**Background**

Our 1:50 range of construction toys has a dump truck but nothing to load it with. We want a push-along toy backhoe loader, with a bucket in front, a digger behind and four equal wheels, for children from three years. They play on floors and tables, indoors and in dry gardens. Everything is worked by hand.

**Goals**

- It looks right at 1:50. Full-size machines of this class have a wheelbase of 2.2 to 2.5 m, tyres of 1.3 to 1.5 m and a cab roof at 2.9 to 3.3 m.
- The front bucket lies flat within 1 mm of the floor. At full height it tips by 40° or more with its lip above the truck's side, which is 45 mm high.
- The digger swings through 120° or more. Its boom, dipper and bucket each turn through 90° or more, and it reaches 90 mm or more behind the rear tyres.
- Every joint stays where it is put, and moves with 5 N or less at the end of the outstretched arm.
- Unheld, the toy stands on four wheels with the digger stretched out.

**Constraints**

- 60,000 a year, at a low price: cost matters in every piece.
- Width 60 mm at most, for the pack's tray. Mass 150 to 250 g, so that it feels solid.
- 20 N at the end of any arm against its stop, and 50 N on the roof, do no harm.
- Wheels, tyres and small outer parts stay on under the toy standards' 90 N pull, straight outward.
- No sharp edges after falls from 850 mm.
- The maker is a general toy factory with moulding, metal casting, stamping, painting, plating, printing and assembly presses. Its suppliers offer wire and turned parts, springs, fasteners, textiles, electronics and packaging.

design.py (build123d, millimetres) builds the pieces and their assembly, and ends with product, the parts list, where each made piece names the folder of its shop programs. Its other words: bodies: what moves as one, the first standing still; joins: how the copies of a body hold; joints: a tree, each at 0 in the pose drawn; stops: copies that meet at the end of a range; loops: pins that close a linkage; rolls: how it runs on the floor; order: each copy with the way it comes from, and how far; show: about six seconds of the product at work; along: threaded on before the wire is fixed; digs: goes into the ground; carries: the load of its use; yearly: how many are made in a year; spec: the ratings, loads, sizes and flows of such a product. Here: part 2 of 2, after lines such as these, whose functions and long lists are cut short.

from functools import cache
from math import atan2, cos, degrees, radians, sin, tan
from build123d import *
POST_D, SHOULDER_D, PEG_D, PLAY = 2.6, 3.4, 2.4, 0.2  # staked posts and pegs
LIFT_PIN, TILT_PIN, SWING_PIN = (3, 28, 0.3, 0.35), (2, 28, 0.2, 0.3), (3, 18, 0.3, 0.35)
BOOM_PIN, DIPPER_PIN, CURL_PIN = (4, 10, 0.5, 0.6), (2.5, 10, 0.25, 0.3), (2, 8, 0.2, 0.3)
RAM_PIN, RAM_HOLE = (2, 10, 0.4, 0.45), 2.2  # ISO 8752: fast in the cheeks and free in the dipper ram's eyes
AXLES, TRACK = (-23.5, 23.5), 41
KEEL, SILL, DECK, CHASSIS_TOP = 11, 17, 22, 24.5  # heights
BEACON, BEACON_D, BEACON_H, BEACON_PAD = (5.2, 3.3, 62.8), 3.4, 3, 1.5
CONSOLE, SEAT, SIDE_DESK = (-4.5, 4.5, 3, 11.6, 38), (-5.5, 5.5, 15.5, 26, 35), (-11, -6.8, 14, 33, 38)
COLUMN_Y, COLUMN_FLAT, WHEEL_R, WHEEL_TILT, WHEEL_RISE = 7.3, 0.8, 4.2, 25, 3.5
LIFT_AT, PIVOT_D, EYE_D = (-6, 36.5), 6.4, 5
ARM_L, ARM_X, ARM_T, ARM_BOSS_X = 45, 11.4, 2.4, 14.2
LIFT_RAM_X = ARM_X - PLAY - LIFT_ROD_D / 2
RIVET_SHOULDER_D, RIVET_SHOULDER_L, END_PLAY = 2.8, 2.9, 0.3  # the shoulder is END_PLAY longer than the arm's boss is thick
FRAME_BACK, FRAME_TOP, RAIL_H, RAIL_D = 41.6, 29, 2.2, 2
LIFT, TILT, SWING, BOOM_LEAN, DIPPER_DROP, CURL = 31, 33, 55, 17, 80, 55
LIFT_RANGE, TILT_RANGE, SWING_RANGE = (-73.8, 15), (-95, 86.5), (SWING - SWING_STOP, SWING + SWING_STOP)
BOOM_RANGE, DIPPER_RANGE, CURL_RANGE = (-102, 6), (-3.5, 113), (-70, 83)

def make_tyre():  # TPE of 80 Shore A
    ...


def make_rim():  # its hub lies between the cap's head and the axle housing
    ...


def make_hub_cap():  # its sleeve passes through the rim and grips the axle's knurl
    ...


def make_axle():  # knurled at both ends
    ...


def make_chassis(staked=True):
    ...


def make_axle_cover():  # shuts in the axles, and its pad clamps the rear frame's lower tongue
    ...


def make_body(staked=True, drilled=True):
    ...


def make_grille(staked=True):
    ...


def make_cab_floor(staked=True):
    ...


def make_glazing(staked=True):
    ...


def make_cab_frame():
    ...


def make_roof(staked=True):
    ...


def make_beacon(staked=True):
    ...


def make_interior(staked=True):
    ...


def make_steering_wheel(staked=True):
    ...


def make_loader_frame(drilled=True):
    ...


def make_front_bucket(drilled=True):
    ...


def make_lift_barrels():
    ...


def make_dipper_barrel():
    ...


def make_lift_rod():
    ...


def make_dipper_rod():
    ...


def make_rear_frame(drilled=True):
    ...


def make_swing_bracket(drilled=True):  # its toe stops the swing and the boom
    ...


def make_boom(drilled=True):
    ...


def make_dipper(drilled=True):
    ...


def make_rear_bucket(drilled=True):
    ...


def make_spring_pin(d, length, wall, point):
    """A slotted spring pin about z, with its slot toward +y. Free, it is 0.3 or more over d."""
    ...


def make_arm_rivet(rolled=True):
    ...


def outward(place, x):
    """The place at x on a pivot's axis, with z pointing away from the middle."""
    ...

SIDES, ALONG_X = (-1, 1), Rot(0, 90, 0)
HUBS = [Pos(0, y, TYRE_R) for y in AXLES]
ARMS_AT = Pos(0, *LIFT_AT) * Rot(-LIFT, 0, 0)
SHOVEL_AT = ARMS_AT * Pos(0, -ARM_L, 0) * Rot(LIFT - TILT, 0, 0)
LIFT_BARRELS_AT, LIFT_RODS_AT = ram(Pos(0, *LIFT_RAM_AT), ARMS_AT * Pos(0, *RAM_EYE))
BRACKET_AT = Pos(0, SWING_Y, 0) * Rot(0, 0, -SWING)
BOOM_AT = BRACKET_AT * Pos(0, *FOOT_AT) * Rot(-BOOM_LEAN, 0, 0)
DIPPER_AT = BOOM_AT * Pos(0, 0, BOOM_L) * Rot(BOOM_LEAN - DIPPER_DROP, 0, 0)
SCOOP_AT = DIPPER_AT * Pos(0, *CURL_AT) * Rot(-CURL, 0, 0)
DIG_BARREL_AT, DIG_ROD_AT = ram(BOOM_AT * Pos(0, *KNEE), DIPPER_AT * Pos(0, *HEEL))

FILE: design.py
if __name__ == "__main__":
    tyre, rim, hub_cap, axle = make_tyre(), make_rim(), make_hub_cap(), make_axle()
    lift_rod, arm_rivet, ram_pin = make_lift_rod(), make_arm_rivet(), make_spring_pin(*RAM_PIN)
    assembly = Compound(children=[
        make_chassis(),  # Chassis-1
        make_axle_cover(),  # Axle cover-1
        *[hub * ALONG_X * axle for hub in HUBS],  # Axle
        *[outward(hub, s * TRACK / 2) * hub_cap for hub in HUBS for s in SIDES],  # Hub cap
        *[outward(hub, s * TRACK / 2) * rim for hub in HUBS for s in SIDES],  # Rim
        *[hub * Pos(s * TRACK / 2, 0, 0) * ALONG_X * tyre for hub in HUBS for s in SIDES],  # Tyre
        make_body(),  # Body-1
        make_grille(),  # Grille-1
        make_cab_floor(),  # Cab floor-1
        make_interior(),  # Interior-1
        Pos(0, COLUMN_Y, CONSOLE[4]) * make_steering_wheel(),  # Steering wheel-1
        make_glazing(),  # Glazing-1
        make_cab_frame(),  # Cab frame-1
        make_roof(),  # Roof-1
        Pos(BEACON) * make_beacon(),  # Beacon-1
        ARMS_AT * make_loader_frame(),  # Loader frame-1
        SHOVEL_AT * make_front_bucket(),  # Front bucket-1
        LIFT_BARRELS_AT * make_lift_barrels(),  # Lift barrels-1
        *[LIFT_RODS_AT * Pos(s * LIFT_RAM_X, 0, 0) * lift_rod for s in SIDES],  # Lift rod
        *[outward(LIFT_RODS_AT, s * (ARM_X - PLAY + RIVET_SHOULDER_L)) * arm_rivet for s in SIDES],  # Arm rivet
        Pos(0, *LIFT_AT) * ALONG_X * make_spring_pin(*LIFT_PIN),  # Lift pin-1
        SHOVEL_AT * ALONG_X * make_spring_pin(*TILT_PIN),  # Tilt pin-1
        make_rear_frame(),  # Rear frame-1
        BRACKET_AT * make_swing_bracket(),  # Swing bracket-1
        BOOM_AT * make_boom(),  # Boom-1
        DIPPER_AT * make_dipper(),  # Dipper-1
        SCOOP_AT * make_rear_bucket(),  # Rear bucket-1
        DIG_BARREL_AT * make_dipper_barrel(),  # Dipper barrel-1
        DIG_ROD_AT * make_dipper_rod(),  # Dipper rod-1
        BRACKET_AT * Pos(0, 0, (KEEL + FRAME_TOP) / 2) * Rot(0, 0, 90) * make_spring_pin(*SWING_PIN),  # Swing pin-1
        BOOM_AT * ALONG_X * make_spring_pin(*BOOM_PIN),  # Boom pin-1
        DIPPER_AT * ALONG_X * make_spring_pin(*DIPPER_PIN),  # Dipper pin-1
        SCOOP_AT * ALONG_X * make_spring_pin(*CURL_PIN),  # Curl pin-1
        *[place * ALONG_X * ram_pin for place in (DIG_BARREL_AT, DIG_ROD_AT)],  # Ram pin
    ])


def made(name, material, finish, **more):
    return {name: {"folder": name.lower().replace(" ", "_"), "material": material, "finish": finish, **more}}


def spring_pin(name, size, standard="ISO 13337", duty="light"):
    return {name: {"bought": f"slotted spring pin {standard} {size[0]} x {size[1]}, {duty} duty", "material": "spring steel", "finish": "blackened steel", "flexible": True}}


def joint(name, kind, on, moves, place, axis, **more):
    """A joint at a place, about or along one of that place's own axes."""
    return {"name": name, "type": kind, "on": on, "moves": moves, "at": place.position, "axis": (place * Pos(axis)).position - place.position, **more}


def put(way, *copies, travel=40):
    return {"put": copies, "from": Vector(way).normalized(), "travel": travel}


def group(name, first, *steps):
    return {"group": name, "steps": [{"put": [first]}, *steps]}


LEFT, RIGHT, AHEAD, BEHIND, UP, DOWN = (1, 0, 0), (-1, 0, 0), (0, -1, 0), (0, 1, 0), (0, 0, 1), (0, 0, -1)
PINNED_FROM, BELLY = -BRACKET_AT.x_axis.direction, -DIPPER_AT.z_axis.direction
LEVEL = -LIFT_RANGE[0] - TILT  # the tilt that lays the lowered bucket flat
YELLOW, GREY_BLUE = "#f7a01e", "#62808f"
product = {
    "name": "Toy backhoe loader 1:50",
    "yearly": 60000,

    "pieces": {
        **made("Chassis", "zinc", f"{GREY_BLUE} paint", set=True),
        **made("Axle cover", "zinc", f"{GREY_BLUE} paint"),
        **made("Axle", "cold-heading steel C10C", "zinc steel"),
        **made("Hub cap", "acetal (POM)", "#5c5653 plastic"),
        **made("Rim", "ABS", f"{YELLOW} plastic"),
        **made("Tyre", "TPE", "black rubber"),
        **made("Body", "zinc", f"{YELLOW} paint", set=True),
        **made("Grille", "ABS", "#3a2f30 plastic", set=True),
        **made("Cab floor", "ABS", f"{GREY_BLUE} plastic", set=True),
        **made("Interior", "ABS", "#4d555c plastic", set=True),
        **made("Steering wheel", "ABS", "black plastic", set=True),
        **made("Glazing", "PC", "clear", set=True),
        **made("Cab frame", "ABS", "black plastic"),
        **made("Roof", "zinc", f"{YELLOW} paint", set=True),
        **made("Beacon", "PC", "#f06a0a plastic", set=True),
        **made("Loader frame", "zinc", f"{YELLOW} paint"),
        **made("Front bucket", "zinc", "black paint"),
        **made("Lift barrels", "acetal (POM)", "black plastic"),
        **made("Lift rod", "zinc", "chrome"),
        **made("Rear frame", "zinc", f"{YELLOW} paint"),
        **made("Swing bracket", "zinc", f"{YELLOW} paint"),
        **made("Boom", "zinc", f"{YELLOW} paint"),
        **made("Dipper", "zinc", f"{YELLOW} paint"),
        **made("Rear bucket", "zinc", "black paint"),
        **made("Dipper barrel", "acetal (POM)", "black plastic"),
        **made("Dipper rod", "zinc", "chrome"),
        **made("Arm rivet", "cold-heading steel C10C", "zinc steel", set=True),
        **spring_pin("Lift pin", LIFT_PIN),
        **spring_pin("Tilt pin", TILT_PIN),
        **spring_pin("Swing pin", SWING_PIN),
        **spring_pin("Boom pin", BOOM_PIN),
        **spring_pin("Dipper pin", DIPPER_PIN),
        **spring_pin("Curl pin", CURL_PIN),
        **spring_pin("Ram pin", RAM_PIN, "ISO 8752", "heavy"),
    },
    "bodies": {
        "frame": ["Chassis-1"],
        "front wheels": ["Axle-1", "Hub cap-1", "Hub cap-2", "Rim-1", "Rim-2", "Tyre-1", "Tyre-2"],
        "rear wheels": ["Axle-2", "Hub cap-3", "Hub cap-4", "Rim-3", "Rim-4", "Tyre-3", "Tyre-4"],
        "arms": ["Loader frame-1"],
        "front bucket": ["Front bucket-1", "Tilt pin-1"],
        "lift barrels": ["Lift barrels-1"],
        "lift rods": ["Lift rod-1", "Lift rod-2", "Arm rivet-1", "Arm rivet-2"],
        "bracket": ["Swing bracket-1", "Swing pin-1", "Boom pin-1"],
        "boom": ["Boom-1", "Ram pin-1", "Dipper pin-1"],
        "dipper": ["Dipper-1", "Ram pin-2", "Curl pin-1"],
        "rear bucket": ["Rear bucket-1"],
        "dipper barrel": ["Dipper barrel-1"],
        "dipper rod": ["Dipper rod-1"],
    },
    "joins": [
        *[[*pair, "stake"] for pair in (
            ("Body-1", "Axle cover-1"), ("Chassis-1", "Axle cover-1"), ("Chassis-1", "Rear frame-1"), ("Grille-1", "Body-1"), ("Cab floor-1", "Chassis-1"),
            ("Interior-1", "Cab floor-1"), ("Steering wheel-1", "Interior-1"), ("Roof-1", "Glazing-1"), ("Beacon-1", "Roof-1"),
            ("Glazing-1", "Chassis-1"), ("Glazing-1", "Cab floor-1"), ("Arm rivet-1", "Lift rod-1"), ("Arm rivet-2", "Lift rod-2"))],
        *[[*pair, "press"] for pair in (
            ("Lift pin-1", "Body-1"), ("Tilt pin-1", "Front bucket-1"), ("Swing pin-1", "Swing bracket-1"), ("Boom pin-1", "Swing bracket-1"),
            ("Dipper pin-1", "Boom-1"), ("Curl pin-1", "Dipper-1"), ("Ram pin-1", "Boom-1"), ("Ram pin-2", "Dipper-1"))],
        *[[f"Hub cap-{k}", held, "press"] for k in (1, 2, 3, 4) for held in (f"Rim-{k}", f"Axle-{(k + 1) // 2}")],
        *[[f"Tyre-{k}", f"Rim-{k}", "snap"] for k in (1, 2, 3, 4)],
    ],
    "joints": [
        joint("front wheels", "hinge", "frame", "front wheels", HUBS[0], LEFT),
        joint("rear wheels", "hinge", "frame", "rear wheels", HUBS[1], LEFT),
        joint("lift", "hinge", "frame", "arms", ARMS_AT, RIGHT, range=LIFT_RANGE, after={"tilt": LEVEL}, holds_by=["Lift pin-1", "Loader frame-1"]),
        joint("tilt", "hinge", "arms", "front bucket", SHOVEL_AT, RIGHT, range=TILT_RANGE, holds_by=["Tilt pin-1", "Loader frame-1"]),
        # The rams are dummies: they follow the arms and carry no load
        joint("lift ram", "hinge", "frame", "lift barrels", LIFT_BARRELS_AT, LEFT),
        joint("lift stroke", "slide", "lift barrels", "lift rods", LIFT_BARRELS_AT, UP),
        joint("swing", "hinge", "frame", "bracket", BRACKET_AT, UP, range=SWING_RANGE, holds_by=["Swing pin-1", "Rear frame-1"]),
        # The boom goes down below the wheels: over a table's edge, or with the toy lifted
        joint("boom", "hinge", "bracket", "boom", BOOM_AT, LEFT, range=BOOM_RANGE, lifted=True, holds_by=["Boom pin-1", "Boom-1"]),
        joint("dipper", "hinge", "boom", "dipper", DIPPER_AT, LEFT, range=DIPPER_RANGE, holds_by=["Dipper pin-1", "Dipper-1"]),
        joint("curl", "hinge", "dipper", "rear bucket", SCOOP_AT, LEFT, range=CURL_RANGE, after={"dipper": 60}, holds_by=["Curl pin-1", "Rear bucket-1"]),
        joint("dipper ram", "hinge", "boom", "dipper barrel", DIG_BARREL_AT, LEFT),
        joint("dipper stroke", "slide", "dipper barrel", "dipper rod", DIG_BARREL_AT, UP),
    ],
    "loops": [
        {"between": ["lift rods", "arms"], "at": LIFT_RODS_AT.position, "axis": LEFT},
        {"between": ["dipper rod", "dipper"], "at": DIG_ROD_AT.position, "axis": DIG_ROD_AT.x_axis.direction},
    ],
    "stops": [{"joint": name, "at": end, "between": pair} for name, ends, *pair in (
        ("lift", LIFT_RANGE, "Loader frame-1", "Body-1"),
        ("tilt", TILT_RANGE, "Front bucket-1", "Loader frame-1"),
        ("swing", SWING_RANGE, "Swing bracket-1", "Rear frame-1"),
        ("boom", BOOM_RANGE[:1], "Boom-1", "Swing bracket-1"),
        ("boom", BOOM_RANGE[1:], "Boom-1", "Rear frame-1"),
        ("dipper", DIPPER_RANGE, "Dipper-1", "Boom-1"),
        ("curl", CURL_RANGE, "Rear bucket-1", "Dipper-1")) for end in ends],
    "rolls": {"along": AHEAD, "wheels": [["front wheels", "Tyre-1"], ["rear wheels", "Tyre-3"]]},
    "digs": ["Rear bucket-1"],
    "order": [
        *[group(f"wheel {k}", f"Rim-{k}", put(LEFT, f"Tyre-{k}", travel=15), put(RIGHT if k % 2 else LEFT, f"Hub cap-{k}")) for k in (1, 2, 3, 4)],
        group("front wheels", "Axle-1", put(RIGHT, "@wheel 1"), put(LEFT, "@wheel 2")),
        group("rear wheels", "Axle-2", put(RIGHT, "@wheel 3"), put(LEFT, "@wheel 4")),
        group("dipper ram", "Dipper barrel-1", put(DIG_ROD_AT.z_axis.direction, "Dipper rod-1")),
        group("digger arm", "Dipper-1", put(BELLY, "Boom-1"), put(BELLY, "@dipper ram"), put(PINNED_FROM, "Dipper pin-1", "Ram pin-1", "Ram pin-2"),
              put(DIPPER_AT.y_axis.direction, "Rear bucket-1"), put(PINNED_FROM, "Curl pin-1")),
        # The bracket is held in the press's nest for both its pins; the boom's goes in first, while an anvil reaches the far cheek
        group("digger", "Swing bracket-1", put(UP, "@digger arm"), put(PINNED_FROM, "Boom pin-1"), put(AHEAD, "Rear frame-1"), put(DOWN, "Swing pin-1")),
        group("bonnet", "Body-1", put(AHEAD, "Grille-1")),
        group("loader", "Loader frame-1", put(-LIFT_RODS_AT.z_axis.direction, "Lift rod-1", "Lift rod-2"), put(RIGHT, "Arm rivet-1"), put(LEFT, "Arm rivet-2"),
              put(-ARMS_AT.y_axis.direction, "Front bucket-1"), put(RIGHT, "Tilt pin-1"),
              put(-LIFT_RODS_AT.z_axis.direction, "Lift barrels-1"), put(UP, "@bonnet", travel=80), put(RIGHT, "Lift pin-1")),
        group("interior", "Interior-1", put(UP, "Steering wheel-1")),
        group("roof", "Roof-1", put(UP, "Beacon-1")),
        group("windows", "Glazing-1", put(UP, "Cab frame-1"), put(UP, "@roof")),
        group("cab", "Cab floor-1", put(UP, "@interior"), put(UP, "@windows", travel=50)),
        {"put": ["Chassis-1"]}, put(UP, "@loader", travel=60), put(UP, "@cab", travel=70),
        {"put": ["@digger"], "path": [[0, 0, -17], [0, 40, 0]]},
        put(DOWN, "@front wheels"), put(DOWN, "@rear wheels"), put(DOWN, "Axle cover-1"),
    ],
    "show": [
        {"move": {"lift": LIFT_RANGE[0], "tilt": LEVEL, "swing": SWING}, "seconds": 1.2},
        {"move": {"roll": 40}, "seconds": 0.8},
        {"move": {"lift": LIFT_RANGE[1], "tilt": 0, "boom": -50, "dipper": 110, "curl": 60}, "seconds": 1.3},
        {"move": {"tilt": -93, "boom": -50, "dipper": 55, "curl": -60}, "seconds": 1.2},
        {"move": {"lift": 0, "tilt": 0, "swing": 0, "boom": 0, "dipper": 0, "curl": 0, "roll": 0}, "seconds": 1.5},
    ],
    "carries": [{"on": ["Roof-1"], "newtons": 50}],  # a child leans on it
    "spec": {"size": [None, None, 84], "grams": 190, "loads": [
        *[{"joint": name, "newtons": 20} for name in ("lift", "tilt", "swing", "boom", "dipper", "curl")],  # a child's fingers, against the stops
        *[{"on": copy, "newtons": 90, "way": way} for copy, way in (("Beacon-1", UP), ("Rim-1", RIGHT), ("Tyre-1", RIGHT))],  # the pull test for toys
    ]},
}
